**Background**

Drivers of 1/10 touring cars want a steering servo that sits low in the chassis yet turns sticky tyres quickly. We make drive components on our own lines, with gear-cutting tools from module 0.3 upwards, and want a low-profile digital servo to sell under our name. We plan 100,000 a year.

**Goals**

- At 6 V: a peak stall torque of 12 kg cm (1.18 N m), a rated torque of 0.78 N m, both for short spells, and 0.09 s per 60 degrees.
- A 6 kg sideways pull on a 20 mm horn must do no harm.
- Pulses of 1000 to 2000 µs command 90 degrees of travel. Hard stops beyond that must survive a stall.
- Lost motion at the output: 1 degree at most.
- Steering that jams at full command must not burn the servo out.
- Height from floor to shaft end: 37 mm at most. Mass: 55 g at most.
- Factory cost: 9 euros at most.

**Constraints**

- The body drops into a chassis opening of 41 x 20.5 mm. One end of the opening has a notch for the lead, 8 mm wide and 7 mm deep.
- It hangs on four rubber grommets, 4.5 mm at the neck, on a 48.4 x 10 mm pattern.
- Horns have the 25-tooth spline, 5.9 mm over the tips, and an M3 screw.
- The receiver supplies 4.8 to 6 V through a three-way JR-type plug at 2.54 mm pitch. Stall current may reach 3 A, or 18 W at 6 V.
- Cars run on dry tracks; sealing against water is not required.

---

**What the tyres ask of the shaft**

The peak torque pushes with 1.18 / 0.02 = 59 N at a 20 mm horn, which is the 6 kg pull. That pull acts near the end of the spline, so it bends the shaft while the teeth load it. Both loads together size the output.

The plug allows 3 A at stall. A brushed iron-core motor of 1.85 ohm, with about 0.15 ohm in lead and bridge, draws 6 / 2 = 3 A. It gives 6.8 mN m at stall and runs at 22,500 rpm. A ratio of 212 then gives 6.8 x 212 x 0.82 = 1.18 N m, if meshes and pins pass 82%. A ratio of 203 would reach 0.09 s exactly, but torque would fall to 1.13 N m. I keep the torque.

**Five axes' work on three**

The motor stands upright, 17 mm across and 13 mm long. A motor 20 mm long would raise the 32.8 mm height to 39.8 mm, over the limit.

Three stages would need about 6:1 each. Even a 12-tooth last pinion would then drive a 72-tooth wheel, 28.8 mm across at module 0.4, in a body 20.2 mm wide. So there are four stages: 10:50, 11:49, 12:48 and 16:38.

With every gear on its own axis in line, the centres alone would take 10.8 + 3 x 9 = 37.8 mm. With the 9 mm from output to end wall that makes 46.8 mm, too long for the opening. Instead, the first and third gears share a middle pin. The second gear runs on a short pin directly over the motor. Its wheel has a hollow hub that drops over a tower on the deck, and the motor pinion turns inside that tower.

**Teeth from 4.5 N to 155 N**

The motor pinion's teeth carry 6.8 / 1.5 = 4.5 N; the output wheel's carry 1180 / 7.6 = 155 N. The first three meshes use module 0.3, the finest we can cut, with faces of 0.8, 1 and 1.9 mm. The last has module 0.4 and a 3 mm face. With a form factor of about 3.5 for the wheel's thinner roots, the stress is 3.5 x 155 / (3 x 0.4) = 450 MPa; module 0.3 would raise it to about 600 MPa.

The first mesh is brass. The others are 16MnCr5, case-hardened, because their flank pressure is estimated at up to 1550 MPa, still to be proved on a life test.

The three steel pinions are turned, hobbed and pressed into their wheels by a turned-down stub. Wheel 1 has a tight toothed hole. Wheel 2 has a toothed hole in a hub left soft. Wheel 3 is hardened all over, so it gets a plain bore, ground afterwards.

Lost motion comes mostly from the slow end, so the last mesh has only 0.05 mm of backlash, or 0.38 degrees at the output. Gears 2 and 3 have 0.02 mm of play on their pins. Gear 1 may have 0.04 mm, since its play hardly reaches the horn.

**The pin that is pushed twice**

Both tooth forces on gear 3 push the same way, 155 + 69 = 224 N. Taken at mid face, they bend the 2 mm middle pin with about 430 N mm, or 430 / 0.785 = 550 MPa. Hardened 100Cr6 yields only above about 1500 MPa, so the pin takes a stall; its fatigue belongs in the life test. It sits in two pressed brass bushes. Ball bearings here would cost more and need room that the gears use, so the price aim keeps them for the output.

**Output shaft, sensor and stops**

The output runs in two ball bearings, 6 x 10 x 2.5 above and 5 x 9 x 2.5 below, 10.9 mm apart. The upper one takes 59 x 17.05 / 10.9 = 92 N from the horn and 165 x 5.65 / 10.9 = 86 N from the teeth (155 / cos 20° = 165 N): 178 N against a static rating of 218 N. The lower one sees 112 N against 169 N. A plain upper bush would stand the pressure, but its clearance would add to the lost motion.

Wheel, journals, spline and sensor socket are one piece. Cutting each from bar would take many set-ups, so at this volume it is metal injection moulded. Only holes, thread and journals are machined.

A 5 k potentiometer hangs under the deck. Its slit shaft springs against two flats in the output gear, so it follows without play. A 2 mm hardened pin in the wheel meets two lugs of the cover 90 degrees each side of centre. At stall it presses with 1180 / 5.8 = 203 N. With the tooth force, that puts 186 N along the body and 80 N across it on the upper bearing, about 203 N together. Its rating is only 7% higher and the torque is an estimate, so the larger bearing named below must cover this case too.

**Metal only where the heat is**

A stalled winding makes 3² x 1.85 = 17 W. After 2 s without movement at full drive, the controller cuts the duty to 10%, or 1.7 W. The middle tier is aluminium 6063, with a cradle that wraps most of the motor through heat paste. A plastic tier would keep that heat in.

Its section is constant, so it is sawn from an extrusion, milled at the ends and bored for the motor; milling it from solid would work against the price. The gear cover, bottom cover and deck are moulded in PA6-GF30, about half the density of aluminium.

**One deck to keep the axes true**

The motor, lower bearing, lower bush and end pin all sit in the deck. Three dowels moulded on the gear cover locate it with 0.02 mm of play, so both ends of each gear's axis refer to the same two mouldings. The middle case touches neither gears nor motor location.

**Board and lead**

A 0.8 mm board lies under the motor, whose tags are soldered straight into it. A 0.1 mm film keeps its tracks off the can. The board carries the controller, a 3.3 V regulator and a bridge of MOSFETs that switch fully at 2.5 V. A 5 V regulator could not hold its output on a 4.8 V supply. A 10 k resistor guards the controller's input against 6 V pulses. Three 22 AWG cores leave through a soft strain relief trapped in a notch of the middle case. The potentiometer's wires have a slack loop, so the board can be soldered outside.

**Assembly and service**

Bush, end pin and bearing go into the deck. Gear 1 slides in from the side and the middle pin drops through it. The motor comes from below and its two screws from above. Gear 2, the output at mid travel and gear 3 follow, greased. The cover closes on its dowels, held by two screws from below. Then come the potentiometer, middle case, soldered board with lead, bottom cover and four long screws.

For service, the long screws and bottom cover come off first. Two notches in the board let a driver reach the deck screws, so the gears should open without unsoldering. The screw heads reach 9 mm from the centre plane and the case wall stands at 8.9 mm, so a plain wall would catch them by 0.1 mm. Two shallow grooves in the extruded section give them 0.2 mm of room instead. The whole job still needs a trial.

**Against the brief**

- Peak torque, 1.18 N m: to be tested, as it rests on 82% efficiency. Rated torque, 0.78 N m: to be tested, but 54% is enough for it.
- Speed: missed slightly, at 0.094 s per 60 degrees running free, before any time to accelerate. Keeping the torque at 0.09 s takes a motor of at least 22,500 x 0.094 / 0.09 = 23,500 rpm that still gives 6.8 mN m on the same 3 A. A faster winding alone would lose about 4% of that torque, so the motor must also have lower losses, and one has still to be found. Will the buyer pay for that, or accept 0.094 s?
- 6 kg pull: missed against a stop, otherwise to be tested. Within the commanded travel both bearings hold, with 22% more static rating than load at the upper one. Their moulded seats are unproved, and the pull together with a stall against a stop can overload both bearings. Even a pull along the horn can then make 203 + 92 = 295 N at the upper one. A pull that also turns the horn onto the stop doubles the pin's force to 2360 / 5.8 = 407 N. With the tooth force, that puts 407 x 8.43 / 10.9 + 29 = 344 N along the body and 80 N across it on the upper bearing, or 353 N, and the horn can add 92 N: 445 N against 218 N. The lower one can see 141 + 33 = 174 N against 169 N. With the servo switched off, the pull alone can turn the horn onto the stop and put 203 x 8.43 / 10.9 + 92 = 249 N on the upper one. Both must be larger, at some cost in height; their sizes, their seats and the room for them have still to be worked out.
- Travel: met, 90 degrees commanded within 180 between stops. Stops under stall: to be tested, after the stress in the cover's lugs has been worked out for 203 N, and for 407 N with the pull.
- Lost motion: to be tested. The estimate is about 1 degree, with no margin. The tolerances of the last mesh and of gear 3's bore have still to be added, and tightened if they take it over. The small bores are reamed before hardening, not honed after it.
- Jam: missed if the bridge fails, otherwise to be tested. There is no fuse, current shunt or heat sensor, so protection rests on the controller's program. A watchdog resets the controller within 0.1 s if that program hangs, and resistors at the gates keep the bridge off until it runs again. The 2 s count is kept through the reset, so repeated hangs don't put off the cut. A failed bridge could still burn the servo out, so the leaflet tells drivers to switch off when the steering sticks. A warning doesn't meet the need: a thermal fuse in the motor's supply, and room for it, must still be worked out.
- Height: met, 32.8 mm against 37 mm. Mass: to be weighed. Bought parts of 18 g, gears of 13 g, mouldings of 8 g, the metal tier's 6 g and 5 g for lead and board make about 50 g against 55 g, too close to call on an estimate.
- Chassis opening: met, with a body of 40.5 x 20.2 mm in 41 x 20.5 mm and a strain relief 7 mm wide that stands out 5.2 mm, in a notch 8 mm wide and 7 mm deep.
- Grommets, spline, horn screw and plug: met, built to the given sizes: 4.5 mm holes on 48.4 x 10 mm, 25 teeth over 5.9 mm, M3, and three ways at 2.54 mm.
- Supply: not shown at 6 V. The stall takes all of the 3 A and 18 W allowed, so the motor's order must set a least resistance, and lead and bridge must be measured. At 4.8 V: to be tested. A stall then draws 4.8 / 2 = 2.4 A, and lead and bridge drop at most 2.4 x 0.15 = 0.36 V. That leaves 4.44 V, or 1.1 V more than the regulator's 3.3 V, and a low-dropout type needs about 0.3 V at 5 mA.
- Cost: not costed; parts, machining and assembly have still to be priced against 9 euros. The extruded tier, the moulded output gear and the brass bushes serve it.

The servo has no seals, so it must stay out of the wet.

**Still open: bearings, fuse and speed**

The model that follows doesn't have the larger bearings, the thermal fuse or the faster motor yet. The bearings and the fuse hold up its release; the motor waits for a maker's offer and the buyer's answer.

design.py (build123d, millimetres) builds the pieces and their assembly, and ends with product, the parts list, where each made piece names the folder of its shop programs. Its other words: bodies: what moves as one, the first standing still; joins: how the copies of a body hold; joints: a tree, each at 0 in the pose drawn; stops: copies that meet at the end of a range; couples: gears, screws, belts and cables; cables: drawn only; order: each copy with the way it comes from, and how far; show: about six seconds of the product at work; stands: false if it is held, hung or bolted down; mounted: what a wall, door or bench holds; in_place: wound, tied or threaded where it sits; yearly: how many are made in a year; spec: the ratings, loads, sizes and flows of such a product; drives: what moves each axis; tools: tool points with their payload. Part 1 of 2:

FILE: design.py
"""Low-profile digital RC servo: 12 kg cm, 0.09 s per 60 degrees at 6 V, four metal spur stages."""

import math
from collections import namedtuple

from build123d import *


# Case, in three tiers
CASE_L = 40.5
CASE_W = 20.2
CORNER_R = 2
BOTTOM_H = 2.2
MIDDLE_H = 13.6
COVER_H = 11.4
JOINT_Z = BOTTOM_H + MIDDLE_H  # the cover's rim; the gearbox's levels count from here
RIM = 1  # wall of the cover and rim of the middle case
ROOM_L = CASE_L - 2 * RIM
ROOM_W = CASE_W - 2 * RIM
ROOM_R = 1.6
SPIGOT_PLAY = 0.2  # of the deck and the bottom cover's lip in that room
DRAFT = 0.6
LEAD_IN = 0.3  # on seats and spigots
EDGE_BREAK = 0.1  # on gears and bushes

# Gear train, 212 to 1
# The slow meshes run close and the fast ones free: with the play on the pins, the output has about 1 degree of lost motion.
Gear = namedtuple("Gear", "module teeth shift thinned")  # thinned: taken off each tooth for backlash
PRESSURE_ANGLE = 20
MOTOR_PINION, WHEEL_1 = Gear(0.3, 10, 0.4, 0.01), Gear(0.3, 50, -0.4, 0.05)
PINION_1, WHEEL_2 = Gear(0.3, 11, 0.45, 0.01), Gear(0.3, 49, -0.45, 0.03)
PINION_2, WHEEL_3 = Gear(0.3, 12, 0.5, 0.01), Gear(0.3, 48, -0.5, 0.03)
PINION_3, OUTPUT_WHEEL = Gear(0.4, 16, 0.5, 0.01), Gear(0.4, 38, -0.5, 0.04)
WHEEL_1_T = 0.8
WHEEL_2_T = 1
WHEEL_3_T = 1.9
OUTPUT_WHEEL_T = 3
WHEEL_GAP = 0.35  # between wheels that pass over each other
WALL_GAP = 0.25  # between a wheel and a moulding or a shaft
END_PLAY = 0.1  # over the gears on a pin, and as much again under them
OUTPUT_END_PLAY = 0.1
# The first stub cuts its own flanks into the brass; the second is keyed by its flanks in a soft hub; the third grips in a ground bore.
PRESS = {PINION_1: 0.04, PINION_2: 0.03, PINION_3: 0.03}  # of a stub in its wheel, on the ground diameter
STUB_PLAY = {PINION_1: -PRESS[PINION_1], PINION_2: 0.02}  # across each tooth, in a toothed hole
MIDDLE_PIN_D = 2  # both of gear 3's tooth forces bend it the same way, 225 N together
MIDDLE_PIN_L = 11
END_PIN_D = 1.5
END_PIN_L = 7
END_PIN_GRIP = 0.01  # holds it upright while the gears go on; more would split the tower's nose
GEAR_PLAY = 0.02  # on the bought pins; the bores are too fine to hone, so they are reamed to size before hardening
FAST_GEAR_PLAY = 0.04  # of gear 1, whose play hardly reaches the output
BUSH_PLAY = 0.01
BUSH_D = 3.6  # knurled; the knurl is drawn plain
BUSH_L = 1.2
BUSH_FLANGE_D = 4.4
BUSH_FLANGE_T = 0.35
BUSH_SEAT_D = BUSH_D - 0.04
BUSH_SEAT_L = BUSH_L + 2 * END_PLAY
END_BUSH_NOSE_D = 2.8  # the thrust face over gear 2, clear of the sweep of wheel 3's teeth
HUB_2_D = 8.8  # the raised hub of wheel 2, hollow over the deck's tower
HUB_2_BORE = 6.8
HUB_2_H = 4.3
HUB_2_WEB = 1.3


def pitch_d(gear):
    return gear.module * gear.teeth


def tip_d(gear):
    return gear.module * (gear.teeth + 2 + 2 * gear.shift)


def root_d(gear):
    return gear.module * (gear.teeth - 2.5 + 2 * gear.shift)


def stub_d(gear):
    """A pinion's teeth are turned down to half their height where they enter its wheel."""
    return gear.module * (gear.teeth + 2 * gear.shift)


# The three upright axes on the long centre plane
OUTPUT_FROM_END = 9
OUTPUT_X = OUTPUT_FROM_END - CASE_L / 2
MIDDLE_X = OUTPUT_X + (pitch_d(PINION_3) + pitch_d(OUTPUT_WHEEL)) / 2
MOTOR_X = MIDDLE_X + (pitch_d(MOTOR_PINION) + pitch_d(WHEEL_1)) / 2
TRAVEL = 90  # each way from the middle, to the stops

# Levels in the gearbox
DECK_T = 1.2
GEAR_1_Z = DECK_T + BUSH_FLANGE_T + END_PLAY / 2
WHEEL_2_Z = GEAR_1_Z + WHEEL_1_T + WHEEL_GAP
OUTPUT_WHEEL_Z = WHEEL_2_Z + WHEEL_2_T + WHEEL_GAP
WHEEL_3_Z = OUTPUT_WHEEL_Z + OUTPUT_WHEEL_T + WHEEL_GAP
GEARS_TOP_Z = WHEEL_3_Z + WHEEL_3_T
TOWER_Z = WHEEL_2_Z + HUB_2_H - HUB_2_WEB - WHEEL_GAP
PINION_2_Z = TOWER_Z + END_PLAY
UPPER_BUSH_Z = GEARS_TOP_Z + END_PLAY + BUSH_FLANGE_T
UPPER_BEARING_Z = GEARS_TOP_Z + WALL_GAP
END_PIN_Z = MIDDLE_PIN_L - END_PIN_L
PINION_1_L = OUTPUT_WHEEL_Z - END_PLAY / 2 - GEAR_1_Z
PINION_2_L = GEARS_TOP_Z - PINION_2_Z
PINION_3_L = GEARS_TOP_Z - OUTPUT_WHEEL_Z
STUB_1_L = WHEEL_1_T  # the turned-down teeth that are pressed into the wheel
STUB_2_L = WHEEL_2_Z + HUB_2_H - PINION_2_Z
STUB_3_L = WHEEL_3_T

# Ball bearings: bore, outside, width, outside of the inner ring
Bearing = namedtuple("Bearing", "bore d width ring")
UPPER_BEARING = Bearing(6, 10, 2.5, 7.1)  # MR106
LOWER_BEARING = Bearing(5, 9, 2.5, 6)  # MR95
# They stand 10.9 apart. Away from the stops, stall and the horn's pull together put 178 N on the upper (static rating 218) and 112 N on the lower (169).
# Against a stop they can see 445 N and 174 N, so both must still be larger.
LOWER_BEARING_Z = DECK_T - LOWER_BEARING.width  # sunk in the deck, so that its load lies in the plate
PUSH_FIT = 0.005  # g5, in the inner rings
MOULDED_SEAT_FIT = 0.05  # tight on the outer rings
JOURNAL_PLAY = 0.04  # in the motor and the potentiometer
RING_RELIEF = 0.2  # keeps a shoulder off the other ring

# Output gear; the spline is the 25-tooth servo horn standard, with an M3 horn screw
SPLINE_TEETH = 25
SPLINE_D = 5.9
SPLINE_ROOT_D = 5.3
SPLINE_LAND = 0.14
SPLINE_CHAMFER = (0.7, 0.45)  # across, down
SPLINE_TOP_Z = 17
HORN_THREAD = 3
HORN_THREAD_L = 5.5
HORN_DRILL = 2.5
HORN_DRILL_L = 6.3
HORN_SINK_D = 3.2
UPPER_SHOULDER_D = 6.4  # wheel 3 passes it by 0.25
LOWER_SHOULDER_D = 5.6  # wheel 1 passes it by 0.3
SOCKET_Z = (4.2, 6.8)  # the flats for the potentiometer's shaft, over a round bore
SOCKET_PLAY = 0.2  # along the flats, so that the shaft finds its own centre
SOCKET_SPRING = 0.04  # closes the shaft's slit by so much: no play, and it slides with 2 N
STOP_R = 5.8
STOP_PIN_D = 2  # ISO 8734
STOP_PIN_L = 6
STOP_HOLE_D = 1.98
STOP_BOSS_Z = 3.4  # its underside
STOP_BOSS_GAPS = 4  # tooth gaps that are filled round the pin and never mesh

# Gear cover
COVER_CORNER_R = 1.6
COVER_EDGE_R = 0.5
SOFT_EDGE_R = 0.3
EARS_L = 54
EAR_Z = 3
EAR_T = 2.5
EAR_CORNER_R = 1.4
MOUNT_PITCH = (48.4, 10)  # standard-size servo mount, for rubber grommets
MOUNT_D = 4.5
MOUNT_SLOT = 2.8
MOUNT_SLOT_R = 0.5
RIB_W = 1.1
RIB_H = 1.5
RIB_L = 5.8
RIB_R = 0.4
RIB_TIP_H = 0.2
EAR_ROOT_R = 0.5
PAD_H = 0.7
PAD_R = 8
PAD_END_R = 6.3
PAD_END_X = 9
PAD_EDGE_R = 0.45
STEPS = [(13.4, 0.7), (9.2, 0.5)]  # round the output: diameter, height
OUTPUT_HOLE_D = 6.4
LABEL_INSET = 1.2
LABEL_CUT_R = 8.3
LABEL_CORNER_R = 1.1
LABEL_T = 0.15
LABEL_PLAY = 0.2
ROOF_Z = COVER_H - RIM
BEARING_BOSS_D = 12
BUSH_BOSS_D = 6
ROOF_RIB_W = 1.2
LUG_X = (0.2, 4.8)  # the stop lugs, from the output's axis
LUG_Y = 5.3  # their inner face
LUG_Z = OUTPUT_WHEEL_Z + OUTPUT_WHEEL_T + WALL_GAP

# Thread-forming screws with miniature pan heads: thread, pitch, length, head, head height, pilot, clearance
Screw = namedtuple("Screw", "d pitch length head high pilot clear")
CASE_SCREW = Screw(2, 0.6, 22, 3, 0.6, 1.7, 2.2)
SMALL_SCREW = Screw(1.6, 0.5, 5, 2.4, 0.5, 1.35, 1.7)
MOTOR_SCREW = Screw(1.6, 0.35, 2.5, 2.4, 0.5, 1.25, 1.7)  # a machine screw
CASE_SCREW_PITCH = (35.6, 15.3)
CASE_BOSS_R = 2.1
DECK_SCREW_X = -5.7
DECK_SCREW_Y = 7.8
DECK_BOSS_R = 1.5
PILOT_TOP_Z = 9.6  # the bosses are cored nearly to the roof
BOSS_BLEND_R = 0.4

# Three dowels of the cover locate the deck: the bosses of its two screws, and a key on the far wall
DOWEL_Z = 0.2  # their lower ends
DOWEL_PLAY = 0.02
DOWEL_LEAD_IN = 0.2
KEY_W = 1.6
KEY_X = 18.2

# Middle case, an extruded section
CASE_WALL = 1.2
PORT_D = 2.3
PORT_WALL = 1.1
PORT_MOUTH = 1.5
CRADLE_PLAY = 0.3  # on the diameter, filled with heat paste; the deck alone locates the motor
CRADLE_WALL = 1.2
CRADLE_OPEN = 52  # half the angle of its opening toward the end wall
SECTION_R = 0.4
HEAD_PLAY = 0.2  # round the deck screws' heads, which come out past the long walls
TOP_REBATE = 1.6
BOTTOM_REBATE = 1.5

# Deck
SKIRT_T = 1.2
SKIRT_GAP = (-8, 14)  # no skirt between these, beside the screw heads and the motor
DOWEL_PAD_D = 5  # under each side dowel, for its screw's head
DOWEL_PAD_Z = DOWEL_Z - DECK_T
CUP_D = 11.8  # the lower bearing's cup
CUP_FLOOR = 0.9
CUP_Z = LOWER_BEARING_Z - RING_RELIEF - CUP_FLOOR
DECK_RIB_W = 1.2
TOWER_D = 6.4
TOWER_NOSE_D = 4  # over wheel 1 it lies within the motor's pilot, whose ring stays closed
PINION_ROOM_D = 4.3
PINION_ROOM_Z = 3.2
WHEEL_1_WAY = tip_d(WHEEL_1) + 2 * WALL_GAP  # wheel 1 slides in from the side, under the tower
PIN_PAD_D = 5
MOTOR_PILOT_PLAY = 0.04
MOTOR_PEG = (1.2, 0.7)  # lets the motor in one way round only: diameter, length
POT_PILOT_PLAY = 0.2
POT_BOSS_D = 3.4
POT_PILOT_Z = 0.2

# Bottom cover
FLOOR_T = 0.9
NOTCH = 4.8
NOTCH_H = 1.2
NOTCH_R = 1.6
NOTCH_BLEND_R = 0.45
LIP_T = 0.8
BOTTOM_EDGE_R = 0.25
BAY = (CASE_L - 2 * (NOTCH + FLOOR_T), ROOM_W - SPIGOT_PLAY - 2 * LIP_T)  # the two arms of its cross-shaped room
AISLE = (ROOM_L - SPIGOT_PLAY - 2 * LIP_T, CASE_W - 2 * (NOTCH + FLOOR_T))
LEDGE = (2.5, 0.7, 0.7)  # they catch the board's edges; it hangs on the motor's tags
LEDGE_PITCH = 11.5

# Motor, brushed, iron core
MOTOR_D = 17
MOTOR_L = 13
MOTOR_EDGE_R = 0.8
MOTOR_WALLS = (1.2, 1.6)  # front and brush cap
MAGNET_BORE = 12.6
ARMATURE = (12, 6, 6)  # three poles: diameter, length, root diameter
ARMATURE_Z = -1.8
ARMATURE_SLOT = 1.4
COMMUTATOR = (3.2, 3.1)
MOTOR_BOSS_D = 4.7
MOTOR_BOSS_H = 1.2
MOTOR_REAR_D = 4
MOTOR_REAR_H = 0.7
MOTOR_HOLE_R = 5  # in its face: two tapped holes across the case, and a plain one for the peg
MOTOR_SHAFT_D = 1.5
MOTOR_TAG = (1.2, 0.3, 1.2)
MOTOR_TAG_Y = 4.2
MOTOR_PINION_Z = MOTOR_BOSS_H + 0.15
MOTOR_PINION_L = 1.5
MOTOR_PINION_BORE = 1.48  # H7, on an h6 shaft
MOTOR_RPM = 22500
MOTOR_OHMS = 1.85
MOTOR_TORQUE = 6.8  # mN m, stalled; with 0.15 ohm in lead and bridge it then draws 3 A

# Potentiometer
POT_Z = CUP_Z - 0.1  # clear of the cup, so that its ears clamp on their bosses
POT_W = 10
POT_H = 4.6
POT_COLLAR_D = 4
POT_COLLAR_H = 0.8
POT_SHAFT_D = 3
POT_SHAFT_L = 8.8
POT_FLATS = 2
POT_FLATS_L = 3.2
POT_KEY = 0.5  # a third flat, so that it enters one way round only
POT_SLIT = (0.6, 6)  # between the flats: width, depth
POT_END_PLAY = 0.15
POT_EAR_Y = 7
POT_EAR_DROP = 3
POT_EAR_T = 1
POT_LUG = (0.3, 1, 1.4)
POT_LUG_X = 4
POT_LUG_PITCH = 2.2

# Board and its film
BOARD_T = 0.8
FILM_T = 0.1
BOARD_TOP_Z = JOINT_Z - MOTOR_L - FILM_T
BOARD_Z = BOARD_TOP_Z - BOARD_T  # 1 over the floor, for the solder joints
BOARD_PLAY = 0.4
BOARD_R = 0.6
BOARD_TONGUE_X = -17.6
BOARD_HOLE_D = 4.4
BOARD_NOTCH_D = 2.6  # a driver reaches the deck screws past the soldered board
TAG_HOLE_D = 1.4
LEAD_HOLE_D = 1
LEAD_PADS = {k: (-15.3, 2.2 * k) for k in (1, 0, -1)}  # ground, supply, signal
POT_HOLE_D = 0.6
POT_PADS = {k: (-11.2 - 1.7 * k, -6.8) for k in (1, 0, -1)}  # ground, wiper, 3.3 V
SUPPLY_VOLTS = 6
STALL_AMPS = 3
FILM_D = 16
FILM_SLOT = (10, 4.6)

# Strain relief, drawn straight as moulded although the lead bends its nose
RELIEF_NECK = (5, 3)  # also the notch in the middle case
RELIEF_Z = BOTTOM_H + RELIEF_NECK[1] / 2
RELIEF_FLANGE = (7, 4.6, 1.3)
RELIEF_NOSE = ((5.7, 3.9), (4.9, 3.2))
RELIEF_L = 5.2
RELIEF_R = 0.5
RELIEF_SQUEEZE = 0.25  # on the lead's thickness
RELIEF_CATCH = (0.7, 0.8)  # inner flange: overhang, thickness

# Lead, and its JR-type plug with three sockets at 2.54 mm
CORE_D = 1.4  # 22 AWG
POT_WIRE_D = 0.6  # 30 AWG
PLUG_L = 13
PLUG_W = 7.9
PLUG_T = 2.7
PLUG_PITCH = 2.54
PLUG_KEY = 0.55  # two bevels on its back
PLUG_COLLAR = (4.4, 0.2)
PLUG_MOUTH = 1.1
PLUG_CAVITY = 1.8
PLUG_FRONT = 0.8
PLUG_WINDOW = (3.2, 4.9)
PLUG_LATCH_END = 8.6
PLUG_SLIT = 0.25
PLUG_RECESS = 0.2  # windows and latches lie sunk in its face
PLUG_EDGE_R = 0.2
CONTACT_L = 10.5
CONTACT_BOX_L = 5.4
CONTACT_WALL = 0.2
CONTACT_PLAY = 0.04
PLUG_AT = (-50, -19.6)
PLUG_TURN = 6
PLUG_TILT = 7
HANK_LEAN = 0.2  # from core to core
TIE_AT = (-9.9, -25.9, 3.05)
TIE_TURN = -24
TIE_LOOP = (6.8, 4.9, 2.1)  # inside: width, height, radius
TIE_BAND = (1.7, 0.4)
TIE_WIRE = (0.5, 0.12)  # the ridge over its wire: width, height
TIE_TURNS = [(-1.5, 0), (0.3, -7), (2.1, 0)]  # place along the hank, slant

ON_BASE = (Align.CENTER, Align.CENTER, Align.MIN)
HANGING = (Align.CENTER, Align.CENTER, Align.MAX)


def level(z):
    return Plane.XY.offset(z)


def polar(radius, angle):
    return radius * math.cos(math.radians(angle)), radius * math.sin(math.radians(angle))


def top_edges(builder):
    return builder.edges().group_by(Axis.Z)[-1]


def bottom_edges(builder):
    return builder.edges().group_by(Axis.Z)[0]


def side_faces(builder):
    return builder.faces().filter_by(Plane.XY, reverse=True)


def half_tooth(gear, radius, thinned):
    """Half the angle that an involute tooth spans at that radius."""
    involute = lambda a: math.tan(a) - a
    alpha = math.radians(PRESSURE_ANGLE)
    base = pitch_d(gear) / 2 * math.cos(alpha)
    thick = gear.module * (math.pi / 2 + 2 * gear.shift * math.tan(alpha)) - thinned
    return math.degrees(thick / pitch_d(gear) + involute(alpha) - involute(math.acos(min(base / radius, 1))))


def toothed(gear, over=None, play=0):
    """A spur gear's outline with a tooth on +x and round roots; over: the diameter to which its teeth are turned down; play: left round teeth and roots."""
    tip, root = (over or tip_d(gear)) / 2, root_d(gear) / 2 + max(play, 0)
    foot, step = root + gear.module / 4, 360 / gear.teeth
    shares = (0, 0.15, 0.35, 0.7, 1) if gear.teeth < 40 else (0, 0.5, 1)  # a strongly curved flank takes two arcs
    flank = [(r, half_tooth(gear, r, gear.thinned - play)) for r in (foot + (tip - foot) * share for share in shares)]
    rising, falling = [polar(r, -half) for r, half in flank], [polar(r, half) for r, half in flank[::-1]]
    corners = [*rising, (tip, 0), *falling, polar(root, step / 2), polar(foot, step - flank[0][1])]
    with BuildLine() as tooth:
        for k in range(0, len(corners) - 1, 2):
            ThreePointArc(*corners[k:k + 3])
    return Face(Wire([edge.rotate(Axis.Z, k * step) for k in range(gear.teeth) for edge in tooth.edges()]))


def stub_seat(gear):
    """The toothed hole in a wheel: tight on the tips of its pinion's stub, and keyed by the flanks."""
    return toothed(gear, stub_d(gear), STUB_PLAY[gear])


def turned(points):
    """The half section of a turned piece, from (diameter, z) corners."""
    with BuildSketch(Plane.XZ) as section:
        with BuildLine():
            Polyline(*[(d / 2, z) for d, z in points], close=True)
        make_face()
    return section.sketch


def pad_outline(inset, z):
    """Two circles and their tangents: the raised pad over the gears."""
    near, far = PAD_R - inset, PAD_END_R - inset
    angle = math.degrees(math.acos((near - far) / (PAD_END_X - OUTPUT_X)))
    on = lambda x, r, a: Vector(x, 0) + Vector(polar(r, a))
    with BuildSketch(level(z)) as outline:
        with BuildLine():
            left = ThreePointArc(on(OUTPUT_X, near, angle), on(OUTPUT_X, near, 180), on(OUTPUT_X, near, -angle))
            right = ThreePointArc(on(PAD_END_X, far, -angle), on(PAD_END_X, far, 0), on(PAD_END_X, far, angle))
            Line(left @ 1, right @ 0)
            Line(right @ 1, left @ 0)
        make_face()
    return outline.sketch


def label_outline(play, z):
    with BuildSketch(level(z)) as outline:
        add(pad_outline(LABEL_INSET - play, 0))
        with Locations((OUTPUT_X, 0)):
            Circle(LABEL_CUT_R - play, mode=Mode.SUBTRACT)
        fillet(outline.vertices().filter_by(lambda v: v.X < 0 and abs(v.Y) > 1), LABEL_CORNER_R + play)
    return outline.sketch


def corners(radius):
    """Four blocks that reach from the case screws out past the corners, rounded about the screws."""
    reach = 2 * radius + CORNER_R
    with BuildSketch() as blocks:
        with GridLocations(CASE_SCREW_PITCH[0] + reach - 2 * radius, CASE_SCREW_PITCH[1] + reach - 2 * radius, 2, 2):
            RectangleRounded(reach, reach, radius)
    return blocks.sketch


def beside_walls(wide):
    """Two slots that reach from the deck screws out through the long walls."""
    with BuildSketch() as slots:
        with Locations((DECK_SCREW_X, 0)):
            with GridLocations(0, ROOM_W, 1, 2):
                SlotCenterToCenter(ROOM_W - 2 * DECK_SCREW_Y, wide, rotation=90)
    return slots.sketch


def end_key(wide):
    """A slot that reaches out through the far end wall."""
    with BuildSketch() as slot:
        SlotCenterPoint((ROOM_L / 2, 0), (KEY_X, 0), wide)
    return slot.sketch


def bearing_seat(bearing, way_d, way_l):
    """The room for an outer ring from z = 0 up: lead-in, seat, a relief that clears the inner ring, and the way on through the wall."""
    seat, relief, floor = bearing.d - MOULDED_SEAT_FIT, (bearing.d + bearing.ring) / 2, bearing.width
    with BuildPart() as room:
        revolve(turned([(0, 0), (seat + 2 * LEAD_IN, 0), (seat, LEAD_IN), (seat, floor), (relief, floor), (relief, floor + RING_RELIEF),
                        (way_d, floor + RING_RELIEF), (way_d, way_l), (0, way_l)]), Axis.Z)
    return room.part


def pilot_holes(screw, places, mouth_z, top_z):
    """Cored holes with a lead-in; each has its size half way up."""
    taper = (top_z - mouth_z) / 2 * math.tan(math.radians(DRAFT))
    with BuildPart() as holes:
        with Locations(*[(x, y, mouth_z) for x, y in places]):
            Cone(screw.pilot / 2 + taper, screw.pilot / 2 - taper, top_z - mouth_z, align=ON_BASE)
            Cone(screw.d / 2, screw.pilot / 2, LEAD_IN, align=ON_BASE)
    return holes.part


def sharp_corners(sketch):
    """The vertices at which two edges meet at an angle."""
    found = []
    for vertex in sketch.vertices():
        at = Vector(vertex)
        ways = [e.tangent_at(t) for e in sketch.edges() for t in (0, 1) if (e.position_at(t) - at).length < 1e-4]
        if len(ways) == 2 and abs(ways[0].dot(ways[1])) < 0.99:
            found.append(vertex)
    return found


DECK_SCREWS = [(DECK_SCREW_X, side * DECK_SCREW_Y) for side in (-1, 1)]
POT_SCREWS = [(OUTPUT_X, side * POT_EAR_Y) for side in (-1, 1)]
CASE_SCREWS = [(i * CASE_SCREW_PITCH[0] / 2, k * CASE_SCREW_PITCH[1] / 2) for i in (-1, 1) for k in (-1, 1)]
MOTOR_SCREWS = [(MOTOR_X, side * MOTOR_HOLE_R) for side in (-1, 1)]
GEAR_PINS = [(MIDDLE_X, 0), (MOTOR_X, 0)]


def make_gear_cover():
    with BuildPart() as ears:
        with BuildSketch(level(EAR_Z)) as plan:
            RectangleRounded(EARS_L, CASE_W, EAR_CORNER_R)
            with GridLocations(*MOUNT_PITCH, 2, 2):
                Circle(MOUNT_D / 2, mode=Mode.SUBTRACT)
            with GridLocations(EARS_L, MOUNT_PITCH[1], 2, 2):
                Rectangle(EARS_L - MOUNT_PITCH[0], MOUNT_SLOT, mode=Mode.SUBTRACT)
            fillet(sharp_corners(plan.sketch_local), MOUNT_SLOT_R)
        extrude(amount=EAR_T)
        draft(side_faces(ears), level(EAR_Z), DRAFT)
        fillet(top_edges(ears), SOFT_EDGE_R)

    with BuildPart() as root:  # the blend from the end walls onto the ears
        ear, lean = EAR_Z + EAR_T, (EAR_T + EAR_ROOT_R) * math.tan(math.radians(DRAFT))
        wall = CASE_L / 2 - lean
        with BuildSketch(Plane.XZ):
            with Locations((0, ear)):
                Rectangle(2 * (wall + EAR_ROOT_R), 2 * EAR_ROOT_R)
            with Locations((0, ear + EAR_ROOT_R)), GridLocations(2 * (wall + EAR_ROOT_R), 0, 2, 1):
                Circle(EAR_ROOT_R, mode=Mode.SUBTRACT)
        extrude(amount=CASE_W / 2 - COVER_CORNER_R, both=True)

    with BuildPart() as rib:  # x = 0 is the end wall; its foot and its back are sunk in
        sunk = RIM / 2
        with BuildSketch(Plane.XZ):
            Polygon((-sunk, ear - sunk), (RIB_L, ear - sunk), (RIB_L, ear + RIB_TIP_H), (-sunk, ear + RIB_H * (1 + sunk / RIB_L)), align=None)
        extrude(amount=RIB_W / 2, both=True)
        fillet(rib.edges().sort_by(SortBy.LENGTH)[-2:], RIB_R)

    with BuildPart() as room:
        with BuildSketch(level(DECK_T)) as plan:  # six screw bosses and the key stand in the gear room
            Rectangle(ROOM_L, ROOM_W)
            add(corners(CASE_BOSS_R), mode=Mode.SUBTRACT)
            add(beside_walls(2 * DECK_BOSS_R), mode=Mode.SUBTRACT)
            add(end_key(KEY_W), mode=Mode.SUBTRACT)
            fillet(sharp_corners(plan.sketch_local), BOSS_BLEND_R)
        extrude(amount=ROOF_Z - DECK_T)
        draft(side_faces(room), level(DECK_T), DRAFT)
        with BuildSketch():  # seat of the deck
            RectangleRounded(ROOM_L, ROOM_W, ROOM_R)
        extrude(amount=DECK_T)
        recess = tip_d(OUTPUT_WHEEL) / 2 + WALL_GAP  # for the output wheel, in the end wall
        with Locations(Location((OUTPUT_X, 0, 0), (0, 0, 120))):
            Cone(recess + LUG_Z * math.tan(math.radians(DRAFT)), recess, LUG_Z, 120, align=None)
        with BuildSketch(level(LUG_Z)):  # stop lugs, which cradle the pin at each end of the travel
            with Locations((OUTPUT_X + sum(LUG_X) / 2, 0)):
                with GridLocations(0, LUG_Y + CASE_W / 2, 1, 2):
                    Rectangle(LUG_X[1] - LUG_X[0], CASE_W / 2 - LUG_Y)
            with Locations((OUTPUT_X, 0)):
                with PolarLocations(STOP_R, 2, 180 - TRAVEL, 4 * TRAVEL):
                    Circle(STOP_PIN_D / 2, mode=Mode.SUBTRACT)
        extrude(amount=ROOF_Z - LUG_Z, mode=Mode.SUBTRACT)
        with Locations((OUTPUT_X, 0, UPPER_BEARING_Z)):
            Cylinder(BEARING_BOSS_D / 2, ROOF_Z - UPPER_BEARING_Z, align=ON_BASE, mode=Mode.SUBTRACT)
        with BuildSketch(level(UPPER_BUSH_Z)):  # bush bosses, tied to the bearing boss by a rib
            with Locations(*GEAR_PINS):
                Circle(BUSH_BOSS_D / 2)
            with Locations(((OUTPUT_X + MOTOR_X) / 2, 0)):
                Rectangle(MOTOR_X - OUTPUT_X, ROOF_RIB_W)
        extrude(amount=ROOF_Z - UPPER_BUSH_Z, mode=Mode.SUBTRACT)

    with BuildPart() as dowels:
        with BuildSketch(level(DOWEL_Z)):
            add(beside_walls(2 * DECK_BOSS_R))
            add(end_key(KEY_W))
            Rectangle(CASE_L - RIM, CASE_W - RIM, mode=Mode.INTERSECT)
        extrude(amount=DECK_T - DOWEL_Z)
        chamfer(bottom_edges(dowels), DOWEL_LEAD_IN)

    with BuildPart() as cover:
        with BuildSketch():
            RectangleRounded(CASE_L, CASE_W, CORNER_R)
        extrude(amount=EAR_Z)
        with BuildSketch(level(EAR_Z)):
            RectangleRounded(CASE_L, CASE_W, COVER_CORNER_R)
        extrude(amount=COVER_H - EAR_Z, taper=DRAFT)
        fillet(top_edges(cover), COVER_EDGE_R)
        add(ears.part)
        add(root.part)
        with PolarLocations(CASE_L / 2, 2):  # a rib on each ear
            add(rib.part)

        extrude(pad_outline(0, COVER_H), amount=PAD_H)
        fillet(top_edges(cover), PAD_EDGE_R)
        z = COVER_H + PAD_H
        extrude(label_outline(LABEL_PLAY, z), amount=-LABEL_T, mode=Mode.SUBTRACT)
        for d, high in STEPS:
            with Locations((OUTPUT_X, 0, z)):
                Cylinder(d / 2, high, align=ON_BASE)
            fillet(top_edges(cover), SOFT_EDGE_R)
            z += high

        add(room.part, mode=Mode.SUBTRACT)
        add(dowels.part)
        with Locations((OUTPUT_X, 0, UPPER_BEARING_Z)):
            add(bearing_seat(UPPER_BEARING, OUTPUT_HOLE_D, z - UPPER_BEARING_Z), mode=Mode.SUBTRACT)
        with Locations(*[(x, y, UPPER_BUSH_Z) for x, y in GEAR_PINS]):
            Cylinder(BUSH_SEAT_D / 2, BUSH_SEAT_L, align=ON_BASE, mode=Mode.SUBTRACT)
        for places, screw, mouth_z in ((CASE_SCREWS, CASE_SCREW, DECK_T), (DECK_SCREWS, SMALL_SCREW, DOWEL_Z)):
            add(pilot_holes(screw, places, mouth_z, PILOT_TOP_Z), mode=Mode.SUBTRACT)
    return cover.part


def make_label():
    with BuildPart() as label:
        extrude(label_outline(0, 0), amount=LABEL_T)
    return label.part


def case_section(cradle_d):
    """The extruded section: four open screw ports, and a cradle that wraps the motor."""
    inside = (CASE_L - 2 * CASE_WALL, CASE_W - 2 * CASE_WALL)
    with BuildSketch() as cradle:
        with Locations((MOTOR_X, 0)):
            Circle(MOTOR_D / 2 + CRADLE_WALL)
            Circle(cradle_d / 2, mode=Mode.SUBTRACT)
            Polygon((0, 0), polar(CASE_W, -CRADLE_OPEN), polar(CASE_W, CRADLE_OPEN), align=None, mode=Mode.SUBTRACT)
    with BuildSketch() as void:
        Rectangle(*inside)
        add(cradle.sketch, mode=Mode.SUBTRACT)
        add(corners(PORT_D / 2 + PORT_WALL), mode=Mode.SUBTRACT)
        for x, y in CASE_SCREWS:
            with Locations(Location((x, y), math.degrees(math.atan2(-math.copysign(1, y), -math.copysign(1, x))))):
                Circle(PORT_D / 2)
                Rectangle(PORT_D + PORT_WALL, PORT_MOUTH, align=(Align.MIN, Align.CENTER))
        fillet(sharp_corners(void.sketch), SECTION_R)
        with Locations(*DECK_SCREWS):  # shallow grooves in the long walls
            Circle(SMALL_SCREW.head / 2 + HEAD_PLAY)
    with BuildSketch() as section:
        RectangleRounded(CASE_L, CASE_W, CORNER_R)
        add(void.sketch, mode=Mode.SUBTRACT)
    return section.sketch


def make_middle_case():
    with BuildPart() as case:
        extrude(case_section(MOTOR_D + CRADLE_PLAY), amount=MIDDLE_H)
        for z, depth in ((0, BOTTOM_REBATE), (MIDDLE_H, -TOP_REBATE)):  # for the bottom cover's lip and the deck's skirt
            with BuildSketch(level(z)):
                RectangleRounded(ROOM_L, ROOM_W, ROOM_R)
            extrude(amount=depth, mode=Mode.SUBTRACT)
        with Locations((-CASE_L / 2, 0, 0)):
            Box(3 * CASE_WALL, *RELIEF_NECK, align=ON_BASE, mode=Mode.SUBTRACT)
    return case.part


def make_bottom_cover():
    with BuildPart() as cover:
        with BuildSketch(level(BOTTOM_H)):
            RectangleRounded(CASE_L, CASE_W, CORNER_R)
        extrude(amount=-BOTTOM_H, taper=DRAFT)
        with BuildPart(mode=Mode.SUBTRACT) as notches:  # the screw heads lie in relieved corners
            with BuildSketch():
                with GridLocations(CASE_L, CASE_W, 2, 2):
                    RectangleRounded(2 * NOTCH, 2 * NOTCH, NOTCH_R)
            extrude(amount=NOTCH_H)
            fillet(top_edges(notches), NOTCH_BLEND_R)
        fillet(bottom_edges(cover), BOTTOM_EDGE_R)
        with BuildSketch(level(BOTTOM_H)):
            RectangleRounded(ROOM_L - SPIGOT_PLAY, ROOM_W - SPIGOT_PLAY, ROOM_R)
        extrude(amount=BOTTOM_REBATE)
        chamfer(top_edges(cover), LEAD_IN)
        with BuildSketch(level(FLOOR_T)) as plan:
            Rectangle(*BAY)
            Rectangle(*AISLE)
            fillet(plan.vertices(), BOARD_R)
        extrude(amount=BOTTOM_H + BOTTOM_REBATE, taper=-DRAFT, mode=Mode.SUBTRACT)
        with Locations((-CASE_L / 2, 0, BOTTOM_H)):  # the lip is open for the strain relief
            Box(3 * (RIM + LIP_T), RELIEF_NECK[0] + 2 * RELIEF_CATCH[0] + 2 * SPIGOT_PLAY, BOTTOM_REBATE, align=ON_BASE, mode=Mode.SUBTRACT)
        with BuildSketch(level(BOTTOM_H)):  # and for the motor
            with Locations((MOTOR_X, 0)):
                Circle(MOTOR_D / 2 + WALL_GAP)
                Rectangle(MOTOR_D / 2, CASE_W)
        extrude(amount=BOTTOM_REBATE, mode=Mode.SUBTRACT)
        with BuildSketch(level(FLOOR_T)):
            with GridLocations(LEDGE_PITCH, BAY[1], 3, 2):
                Rectangle(LEDGE[0], 2 * LEDGE[1])
        extrude(amount=LEDGE[2])
        with BuildSketch(level(BOTTOM_H)):
            add(corners(CASE_SCREW.clear / 2))
        extrude(amount=BOTTOM_REBATE, mode=Mode.SUBTRACT)
        with Locations(*CASE_SCREWS):
            Cylinder(CASE_SCREW.clear / 2, BOTTOM_H, align=ON_BASE, mode=Mode.SUBTRACT)
    return cover.part


def deck_hollows():
    """What the deck leaves free from below: the motor's pilot, and the pinion's room, which is open toward wheel 1."""
    with BuildPart() as hollows:
        with Locations((MOTOR_X, 0)):
            Cylinder(PINION_ROOM_D / 2, PINION_ROOM_Z, align=ON_BASE)
            Cylinder((MOTOR_BOSS_D + MOTOR_PILOT_PLAY) / 2, DECK_T, align=ON_BASE)
    return hollows.part


def make_deck():
    outline = (ROOM_L - SPIGOT_PLAY, ROOM_W - SPIGOT_PLAY)
    with BuildPart() as tower:  # it carries the end pin over the motor's pinion
        with BuildSketch(level(DECK_T)):
            with Locations((MOTOR_X, 0)):
                Circle(TOWER_D / 2)
            with Locations((MIDDLE_X, 0)):
                Rectangle(WHEEL_1_WAY, CASE_W, mode=Mode.SUBTRACT)
        extrude(amount=TOWER_Z - DECK_T, taper=DRAFT)
        with BuildSketch(level(PINION_ROOM_Z)):
            with Locations((MOTOR_X, 0)):
                Circle(TOWER_NOSE_D / 2)
        extrude(amount=TOWER_Z - PINION_ROOM_Z, taper=DRAFT)

    with BuildPart() as deck:
        with BuildSketch(level(-TOP_REBATE)):
            RectangleRounded(*outline, ROOM_R)
        extrude(amount=TOP_REBATE + DECK_T)
        chamfer(top_edges(deck) + bottom_edges(deck), LEAD_IN)
        with BuildSketch(level(-TOP_REBATE)):  # leaves a skirt at each end, with pads on the screw ports
            Rectangle(outline[0] - 2 * SKIRT_T, outline[1] - 2 * SKIRT_T)
            add(corners(CASE_BOSS_R), mode=Mode.SUBTRACT)
            with Locations((sum(SKIRT_GAP) / 2, 0)):
                Rectangle(SKIRT_GAP[1] - SKIRT_GAP[0], CASE_W)
        extrude(amount=TOP_REBATE, mode=Mode.SUBTRACT)
        with BuildSketch():  # a pad on the cradle carries the middle pin's end
            with Locations((MIDDLE_X, 0)):
                Circle(PIN_PAD_D / 2)
            with Locations((MOTOR_X, 0)):
                Circle((MOTOR_D + CRADLE_PLAY) / 2, mode=Mode.SUBTRACT)
        extrude(amount=-TOP_REBATE)
        with BuildSketch():
            add(beside_walls(DOWEL_PAD_D))
            Rectangle(*outline, mode=Mode.INTERSECT)
        extrude(amount=DOWEL_PAD_Z)
        with BuildSketch():  # ribs tie the bearing's cup to the end skirt and to the middle pin's pad
            with Locations(((MIDDLE_X - PIN_PAD_D / 4 + SKIRT_T / 2 - outline[0] / 2) / 2, 0)):
                Rectangle(MIDDLE_X - PIN_PAD_D / 4 - SKIRT_T / 2 + outline[0] / 2, DECK_RIB_W)
        extrude(amount=-TOP_REBATE)
        with BuildSketch(level(CUP_Z)):
            with Locations((OUTPUT_X, 0)):
                Circle(CUP_D / 2)
        extrude(amount=-CUP_Z, taper=-DRAFT)
        with BuildSketch(level(POT_Z - POT_EAR_DROP)):  # these bosses tie it to the sides
            with Locations(*POT_SCREWS):
                Circle(POT_BOSS_D / 2)
        extrude(amount=POT_EAR_DROP - POT_Z, taper=-DRAFT)
        with Locations((MOTOR_X + MOTOR_HOLE_R, 0)):
            Cone(MOTOR_PEG[0] / 2 - EDGE_BREAK, MOTOR_PEG[0] / 2, MOTOR_PEG[1], align=HANGING)
        add(tower.part)

        add(deck_hollows(), mode=Mode.SUBTRACT)
        with Locations(Location((OUTPUT_X, 0, DECK_T), (180, 0, 0))):
            add(bearing_seat(LOWER_BEARING, POT_COLLAR_D + POT_PILOT_PLAY, DECK_T - CUP_Z), mode=Mode.SUBTRACT)
        with Locations((MOTOR_X, 0, END_PIN_Z)):
            Cylinder((END_PIN_D - END_PIN_GRIP) / 2, END_PIN_L, align=ON_BASE, mode=Mode.SUBTRACT)
        with Locations((MIDDLE_X, 0)):
            Cylinder(BUSH_SEAT_D / 2, DECK_T, align=ON_BASE, mode=Mode.SUBTRACT)
        with Locations(*MOTOR_SCREWS):
            Cylinder(MOTOR_SCREW.clear / 2, DECK_T, align=ON_BASE, mode=Mode.SUBTRACT)
        with BuildSketch(level(DOWEL_Z)):  # seats of the cover's dowels
            add(beside_walls(2 * DECK_BOSS_R + DOWEL_PLAY))
        extrude(amount=DECK_T, mode=Mode.SUBTRACT)
        extrude(end_key(KEY_W + DOWEL_PLAY), amount=TOP_REBATE, both=True, mode=Mode.SUBTRACT)
        extrude(corners(CASE_SCREW.clear / 2), amount=TOP_REBATE, both=True, mode=Mode.SUBTRACT)
        extrude(beside_walls(SMALL_SCREW.clear), amount=DECK_T, both=True, mode=Mode.SUBTRACT)
        add(pilot_holes(SMALL_SCREW, POT_SCREWS, POT_Z - POT_EAR_DROP, POT_PILOT_Z), mode=Mode.SUBTRACT)
    return deck.part


def spline_outline(z):
    step = 360 / SPLINE_TEETH
    tip, root = (math.degrees(SPLINE_LAND / d) for d in (SPLINE_D, SPLINE_ROOT_D))
    tooth = [(SPLINE_ROOT_D, root - step / 2), (SPLINE_D, -tip), (SPLINE_D, tip), (SPLINE_ROOT_D, step / 2 - root)]
    with BuildSketch(level(z)) as outline:
        Polygon(*[polar(d / 2, k * step + a) for k in range(SPLINE_TEETH) for d, a in tooth], align=None)
    return outline.sketch


def flatted(d, flats, z):
    """A round with two flats, and a third that keys it."""
    with BuildSketch(level(z)) as outline:
        Circle(d / 2)
        with Locations((0, d / 2 - POT_KEY)):
            Rectangle(flats, 2 * d, align=(Align.CENTER, Align.MAX), mode=Mode.INTERSECT)
    return outline.sketch


# The output gear's own levels, from the underside of its wheel
LOWER_SHOULDER_Z = DECK_T + OUTPUT_END_PLAY - OUTPUT_WHEEL_Z
OUTPUT_FOOT = LOWER_SHOULDER_Z - LOWER_BEARING.width
JOURNAL_Z = UPPER_BEARING_Z - OUTPUT_WHEEL_Z
SPLINE_Z = JOURNAL_Z + UPPER_BEARING.width
OUTPUT_TOP = SPLINE_TOP_Z - OUTPUT_WHEEL_Z
UPPER_JOURNAL_D = UPPER_BEARING.bore - PUSH_FIT
LOWER_JOURNAL_D = LOWER_BEARING.bore - PUSH_FIT


def output_gear_blank(stock=0):
    """The gear as moulded; stock is left on its two journals."""
    upper, lower = UPPER_JOURNAL_D + 2 * stock, LOWER_JOURNAL_D + 2 * stock
    with BuildPart() as spline:
        extrude(spline_outline(SPLINE_Z), amount=OUTPUT_TOP - SPLINE_Z)
        across, down = SPLINE_CHAMFER
        crown = SPLINE_D - 2 * across
        revolve(turned([(crown, OUTPUT_TOP), (crown + 4 * across, OUTPUT_TOP - 2 * down), (crown + 4 * across, OUTPUT_TOP)]), Axis.Z, mode=Mode.SUBTRACT)
    with BuildPart() as gear:
        extrude(toothed(OUTPUT_WHEEL), amount=OUTPUT_WHEEL_T)
        with BuildSketch(level(OUTPUT_WHEEL_T)):  # the stop pin's boss
            half = STOP_BOSS_GAPS * 180 / OUTPUT_WHEEL.teeth
            Circle(pitch_d(OUTPUT_WHEEL) / 2)
            Polygon((0, 0), polar(CASE_W, 180 - half), polar(CASE_W, 180 + half), align=None, mode=Mode.INTERSECT)
        extrude(amount=STOP_BOSS_Z - OUTPUT_WHEEL_Z - OUTPUT_WHEEL_T)
        revolve(turned([(0, OUTPUT_FOOT), (LOWER_JOURNAL_D - 2 * LEAD_IN, OUTPUT_FOOT), (lower, OUTPUT_FOOT + LEAD_IN + stock), (lower, LOWER_SHOULDER_Z),
                        (LOWER_SHOULDER_D, LOWER_SHOULDER_Z), (LOWER_SHOULDER_D, OUTPUT_WHEEL_T), (UPPER_SHOULDER_D, OUTPUT_WHEEL_T), (UPPER_SHOULDER_D, JOURNAL_Z),
                        (upper, JOURNAL_Z), (upper, SPLINE_Z), (0, SPLINE_Z)]), Axis.Z)
        add(spline.part)
        bore, flats = POT_SHAFT_D + SOCKET_PLAY, POT_FLATS - SOCKET_SPRING
        mouth, top = (z - OUTPUT_WHEEL_Z for z in SOCKET_Z)
        revolve(turned([(0, OUTPUT_FOOT), (bore + 2 * LEAD_IN, OUTPUT_FOOT), (bore + SOCKET_PLAY, OUTPUT_FOOT + LEAD_IN), (bore + SOCKET_PLAY / 2, mouth - 2 * LEAD_IN),
                        (flats - SOCKET_PLAY, mouth), (0, mouth)]), Axis.Z, mode=Mode.SUBTRACT)  # a funnel leads onto the flats
        extrude(flatted(bore, flats, top), amount=OUTPUT_FOOT + LEAD_IN - top, mode=Mode.SUBTRACT)
    return gear.part


def make_output_gear():
    with BuildPart() as gear:
        add(output_gear_blank())
        with Locations((0, 0, OUTPUT_TOP)):
            Hole(HORN_DRILL / 2, HORN_DRILL_L)
            CounterSinkHole(HORN_THREAD / 2, HORN_SINK_D / 2, HORN_THREAD_L, 90)
        with Locations((-STOP_R, 0)):
            Hole(STOP_HOLE_D / 2)
    return gear.part


def pinion_profile(gear, length, stub):
    """The turned outside of a pinion from its lower face up; its stub enters the wheel."""
    tip, c = tip_d(gear), EDGE_BREAK
    if not stub:
        return [(tip - 2 * c, 0), (tip, c), (tip, length - c), (tip - 2 * c, length)]
    d = stub_d(gear) + PRESS[gear]
    return [(d - 2 * c, 0), (d, c), (d, stub), (tip, stub), (tip, length - c), (tip - 2 * c, length)]


def pinion(gear, length, stub, bore):
    with BuildPart() as part:
        revolve(turned([(bore, 0), *pinion_profile(gear, length, stub), (bore, length)]), Axis.Z)
        with BuildPart(mode=Mode.SUBTRACT):  # the tooth gaps
            Cylinder(tip_d(gear), length, align=ON_BASE)
            extrude(toothed(gear, tip_d(gear) + gear.thinned), amount=length, mode=Mode.SUBTRACT)
    return part.part


def make_motor_pinion():
    return pinion(MOTOR_PINION, MOTOR_PINION_L, 0, MOTOR_PINION_BORE)


def make_pinion_1():
    return pinion(PINION_1, PINION_1_L, STUB_1_L, MIDDLE_PIN_D + FAST_GEAR_PLAY)


def make_pinion_2():
    return pinion(PINION_2, PINION_2_L, STUB_2_L, END_PIN_D + GEAR_PLAY)


def make_pinion_3():
    return pinion(PINION_3, PINION_3_L, STUB_3_L, MIDDLE_PIN_D + GEAR_PLAY)


def flat_wheel(gear, face, mate):
    """A disc wheel with a toothed hole for the stub of its pinion."""
    with BuildPart() as wheel:
        extrude(toothed(gear), amount=face)
        extrude(stub_seat(mate), amount=face, mode=Mode.SUBTRACT)
    return wheel.part


def make_wheel_1():
    return flat_wheel(WHEEL_1, WHEEL_1_T, PINION_1)


def make_wheel_2():
    with BuildPart() as wheel:
        extrude(toothed(WHEEL_2), amount=WHEEL_2_T)
        Cylinder(HUB_2_D / 2, HUB_2_H, align=ON_BASE)
        chamfer(top_edges(wheel), LEAD_IN)
        Cylinder(HUB_2_BORE / 2, HUB_2_H - HUB_2_WEB, align=ON_BASE, mode=Mode.SUBTRACT)
        extrude(stub_seat(PINION_2), amount=HUB_2_H, mode=Mode.SUBTRACT)
    return wheel.part


def make_wheel_3():
    """It is hardened all over, so its seat is a plain bore that is ground afterwards."""
    with BuildPart() as wheel:
        extrude(toothed(WHEEL_3), amount=WHEEL_3_T)
        Hole(stub_d(PINION_3) / 2)
    return wheel.part


def bush_profile():
    """From the body's end to the flange's face; z = 0 is the flange's seat."""
    return [(BUSH_D - 4 * EDGE_BREAK, -BUSH_L), (BUSH_D, 2 * EDGE_BREAK - BUSH_L), (BUSH_D, 0), (BUSH_FLANGE_D, 0), (BUSH_FLANGE_D, BUSH_FLANGE_T)]


def end_bush_profile():
    """It seats on the floor of its pocket, and only a nose stands out: wheel 3 passes under its rim."""
    return [(BUSH_D - 4 * EDGE_BREAK, -BUSH_SEAT_L), (BUSH_D, 2 * EDGE_BREAK - BUSH_SEAT_L), (BUSH_D, 0), (END_BUSH_NOSE_D, 0), (END_BUSH_NOSE_D, BUSH_FLANGE_T)]

def bush(pin_d, profile):
    bore = pin_d + BUSH_PLAY
    with BuildPart() as part:
        mouth = [(bore + 2 * EDGE_BREAK, BUSH_FLANGE_T), (bore, BUSH_FLANGE_T - EDGE_BREAK)]
        revolve(turned([(bore, profile[0][1]), *profile, *mouth]), Axis.Z)
    return part.part


def make_bush():
    return bush(MIDDLE_PIN_D, bush_profile())


def make_end_bush():
    return bush(END_PIN_D, end_bush_profile())


def make_strain_relief():
    wide, high, thick = RELIEF_FLANGE
    over, catch = RELIEF_CATCH
    with BuildPart() as relief:
        with BuildSketch(Plane.YZ):
            RectangleRounded(wide, high, RELIEF_R)
        extrude(amount=-thick)
        fillet(relief.edges().group_by(Axis.X)[0], SOFT_EDGE_R)
        for x, size in zip((-thick, -RELIEF_L), RELIEF_NOSE):
            with BuildSketch(Plane.YZ.offset(x)):
                RectangleRounded(*size, RELIEF_R)
        loft()
        Box(CASE_WALL, *RELIEF_NECK, align=(Align.MIN, Align.CENTER, Align.CENTER))
        with Locations((CASE_WALL, 0, -RELIEF_NECK[1] / 2)):
            Box(catch, RELIEF_NECK[0] + 2 * over, RELIEF_NECK[1] + over, align=(Align.MIN, Align.CENTER, Align.MIN))
        with BuildSketch(Plane.YZ.offset(CASE_WALL + catch)):  # grips the three cores
            SlotCenterToCenter(2 * CORE_D, CORE_D - RELIEF_SQUEEZE)
        extrude(amount=-(CASE_WALL + catch + RELIEF_L), taper=-DRAFT, mode=Mode.SUBTRACT)
    return relief.part


def board_outline():
    with BuildSketch() as outline:
        Rectangle(BAY[0] - BOARD_PLAY, BAY[1] - BOARD_PLAY)
        Rectangle(-BOARD_TONGUE_X, AISLE[1] - BOARD_PLAY, align=(Align.MAX, Align.CENTER))
        fillet(outline.vertices(), BOARD_R)
        add(beside_walls(BOARD_NOTCH_D), mode=Mode.SUBTRACT)
    return outline.sketch


def make_board():
    with BuildPart() as board:
        extrude(board_outline(), amount=BOARD_T)
        with Locations((MOTOR_X, 0)):
            Hole(BOARD_HOLE_D / 2)
            with GridLocations(0, 2 * MOTOR_TAG_Y, 1, 2):
                Hole(TAG_HOLE_D / 2)
        for pads, d in ((LEAD_PADS, LEAD_HOLE_D), (POT_PADS, POT_HOLE_D)):
            with Locations(*pads.values()):
                Hole(d / 2)
    return board.part


def make_film():
    with BuildPart() as film:
        with BuildSketch():
            Circle(FILM_D / 2)
            with Locations((BAY[0] / 2 - BOARD_PLAY - MOTOR_X, 0)):
                Rectangle(FILM_D, FILM_D, align=(Align.MIN, Align.CENTER), mode=Mode.SUBTRACT)
            SlotOverall(*FILM_SLOT, rotation=90, mode=Mode.SUBTRACT)
        extrude(amount=FILM_T)
    return film.part


def make_motor_can():
    with BuildPart() as can:
        Cylinder(MOTOR_D / 2, MOTOR_L, align=HANGING)
        fillet(top_edges(can), MOTOR_EDGE_R)
        chamfer(bottom_edges(can), LEAD_IN)
        Cylinder(MOTOR_BOSS_D / 2, MOTOR_BOSS_H, align=ON_BASE)
        chamfer(top_edges(can), LEAD_IN)
        with GridLocations(0, 2 * MOTOR_HOLE_R, 1, 2):
            Hole(MOTOR_SCREW.d / 2, MOTOR_WALLS[0])
        with Locations((MOTOR_HOLE_R, 0)):
            Hole((MOTOR_PEG[0] + MOTOR_PILOT_PLAY) / 2, MOTOR_WALLS[0])
        with Locations((0, 0, -MOTOR_WALLS[0])):
            Cylinder(MAGNET_BORE / 2, MOTOR_L - sum(MOTOR_WALLS), align=HANGING, mode=Mode.SUBTRACT)
        with Locations((0, 0, -MOTOR_L)):
            Cylinder(MOTOR_REAR_D / 2, MOTOR_REAR_H, align=HANGING)
            with GridLocations(0, 2 * MOTOR_TAG_Y, 1, 2):
                Box(*MOTOR_TAG, align=HANGING)
        Hole((MOTOR_SHAFT_D + JOURNAL_PLAY) / 2)
    return can.part


def make_motor_rotor():
    """The shaft's rear end lies open, so that an anvil backs it while the pinion is pressed on."""
    with BuildPart() as rotor:
        with BuildSketch(level(MOTOR_PINION_Z + MOTOR_PINION_L)):
            Circle(MOTOR_SHAFT_D / 2)
        extrude(amount=-(MOTOR_PINION_Z + MOTOR_PINION_L + MOTOR_L + MOTOR_REAR_H))
        chamfer(top_edges(rotor), EDGE_BREAK)
        with BuildSketch(level(ARMATURE_Z)):
            Circle(ARMATURE[0] / 2)
            with PolarLocations(ARMATURE[2] / 2, 3):
                Rectangle(ARMATURE[0], ARMATURE_SLOT, align=(Align.MIN, Align.CENTER), mode=Mode.SUBTRACT)
        extrude(amount=-ARMATURE[1])
        with Locations((0, 0, ARMATURE_Z - ARMATURE[1])):
            Cylinder(COMMUTATOR[0] / 2, COMMUTATOR[1], align=HANGING)
    return rotor.part


def make_pot_body():
    with BuildPart() as body:
        with BuildSketch():
            RectangleRounded(POT_W, POT_W, RIM)
        extrude(amount=-POT_H)
        with BuildSketch(level(-POT_EAR_DROP)):
            SlotCenterToCenter(2 * POT_EAR_Y, POT_BOSS_D, rotation=90)
            with GridLocations(0, 2 * POT_EAR_Y, 1, 2):
                Circle(SMALL_SCREW.clear / 2, mode=Mode.SUBTRACT)
        extrude(amount=-POT_EAR_T)
        Cylinder(POT_COLLAR_D / 2, POT_COLLAR_H, align=ON_BASE)
        Hole((POT_SHAFT_D + JOURNAL_PLAY) / 2, POT_EAR_DROP)
        with Locations((POT_LUG_X, 0, -POT_H)):
            with GridLocations(0, POT_LUG_PITCH, 1, 3):
                Box(*POT_LUG, align=HANGING)
    return body.part


def make_pot_shaft():
    flats_z = POT_SHAFT_L - POT_FLATS_L
    with BuildPart() as shaft:
        with Locations((0, 0, flats_z)):
            Cylinder(POT_SHAFT_D / 2, flats_z + POT_EAR_DROP - POT_END_PLAY, align=HANGING)
        extrude(flatted(POT_SHAFT_D, POT_FLATS, flats_z), amount=POT_FLATS_L)
        chamfer(top_edges(shaft), LEAD_IN)
        with Locations((0, 0, POT_SHAFT_L)):  # its two prongs spring against the socket's flats
            Box(POT_SLIT[0], 2 * POT_SHAFT_D, POT_SLIT[1], align=HANGING, mode=Mode.SUBTRACT)
    return shaft.part


def inner_ring(bearing):
    with BuildPart() as ring:
        Cylinder(bearing.ring / 2, bearing.width, align=ON_BASE)
        Hole(bearing.bore / 2)
        chamfer(ring.edges().filter_by(GeomType.CIRCLE).group_by(SortBy.RADIUS)[0], EDGE_BREAK)
    return ring.part


def outer_ring(bearing):
    inside, race, c, w = bearing.ring + EDGE_BREAK, (bearing.d + bearing.ring) / 2, EDGE_BREAK, bearing.width
    half = [(inside, 2 * c), (race, 2 * c), (race, 0), (bearing.d - 2 * c, 0), (bearing.d, c)]
    with BuildPart() as ring:
        revolve(turned(half + [(d, w - z) for d, z in half[::-1]]), Axis.Z)
    return ring.part


def make_upper_inner_ring():
    return inner_ring(UPPER_BEARING)


def make_upper_outer_ring():
    return outer_ring(UPPER_BEARING)


def make_lower_inner_ring():
    return inner_ring(LOWER_BEARING)


def make_lower_outer_ring():
    return outer_ring(LOWER_BEARING)


def steel_pin(d, length):
    with BuildPart() as pin:
        Cylinder(d / 2, length, align=ON_BASE)
        chamfer(top_edges(pin) + bottom_edges(pin), d / 10)
    return pin.part


def make_middle_pin():
    return steel_pin(MIDDLE_PIN_D, MIDDLE_PIN_L)


def make_end_pin():
    return steel_pin(END_PIN_D, END_PIN_L)


def make_stop_pin():
    return steel_pin(STOP_PIN_D, STOP_PIN_L)


def pan_screw(size):
    with BuildPart() as screw:
        Cylinder(size.head / 2, size.high, align=ON_BASE)
        fillet(top_edges(screw), size.high * 0.6)
        Cylinder(size.d / 2, size.length, align=HANGING)
        chamfer(bottom_edges(screw), size.d / 5)
        with BuildSketch(level(size.high)):  # cross recess
            Rectangle(size.d, size.d / 4)
            Rectangle(size.d / 4, size.d)
        extrude(amount=-size.high * 0.75, mode=Mode.SUBTRACT)
    return screw.part


def make_case_screw():
    return pan_screw(CASE_SCREW)


def make_small_screw():
    return pan_screw(SMALL_SCREW)


def make_motor_screw():
    return pan_screw(MOTOR_SCREW)


def make_plug_housing():
    """Its mouth lies at x = 0, its windows face -y, and its sockets stand one above the other."""
    collar_l, collar = PLUG_COLLAR
    with BuildPart() as housing:
        with BuildSketch(Plane.YZ) as face:
            Rectangle(PLUG_T, PLUG_W - 2 * collar)
            chamfer(face.vertices().group_by(Axis.X)[-1], PLUG_KEY)
        extrude(amount=PLUG_L - collar_l)
        fillet(housing.edges().group_by(Axis.X)[0] + housing.edges().filter_by(Axis.X).group_by(Axis.Y)[0], PLUG_EDGE_R)
        with BuildSketch(Plane.YZ.offset(PLUG_L)):
            RectangleRounded(PLUG_T, PLUG_W, collar)
        extrude(amount=-collar_l)
        with BuildSketch(Plane.YZ):
            with GridLocations(0, PLUG_PITCH, 1, 3):
                Rectangle(PLUG_MOUTH, PLUG_MOUTH)
        extrude(amount=PLUG_FRONT, taper=10, mode=Mode.SUBTRACT)
        with BuildSketch(Plane.YZ.offset(PLUG_FRONT)):
            with GridLocations(0, PLUG_PITCH, 1, 3):
                Rectangle(PLUG_CAVITY, PLUG_CAVITY)
        extrude(amount=PLUG_L, mode=Mode.SUBTRACT)
        with BuildSketch(Plane.XZ):  # a window and a latch tongue over each contact
            with GridLocations(0, PLUG_PITCH, 1, 3):
                with Locations((PLUG_WINDOW[0], 0)):
                    Rectangle(PLUG_LATCH_END - PLUG_WINDOW[0], PLUG_CAVITY, align=(Align.MIN, Align.CENTER))
                with Locations((PLUG_WINDOW[1], 0)):
                    Rectangle(PLUG_LATCH_END - PLUG_WINDOW[1], PLUG_CAVITY - 2 * PLUG_SLIT, align=(Align.MIN, Align.CENTER), mode=Mode.SUBTRACT)
        extrude(amount=PLUG_T, mode=Mode.SUBTRACT)
        with BuildSketch(Plane.XZ.offset(PLUG_T / 2)):
            with Locations((PLUG_WINDOW[0], 0)):
                Rectangle(PLUG_LATCH_END - PLUG_WINDOW[0], 2 * PLUG_PITCH + PLUG_CAVITY, align=(Align.MIN, Align.CENTER))
        extrude(amount=-PLUG_RECESS, mode=Mode.SUBTRACT)
    return housing.part


def make_plug_contact():
    side = PLUG_CAVITY - CONTACT_PLAY
    with BuildPart() as contact:
        with BuildSketch(Plane.YZ):
            RectangleRounded(side, side, 2 * CONTACT_WALL)
            Rectangle(side - 4 * CONTACT_WALL, side - 4 * CONTACT_WALL, mode=Mode.SUBTRACT)
        extrude(amount=CONTACT_BOX_L)
        with BuildSketch(Plane.YZ.offset(CONTACT_BOX_L)):  # crimp barrel
            Circle(side / 2)
            Circle(CORE_D / 2, mode=Mode.SUBTRACT)
        extrude(amount=CONTACT_L - CONTACT_BOX_L)
    return contact.part
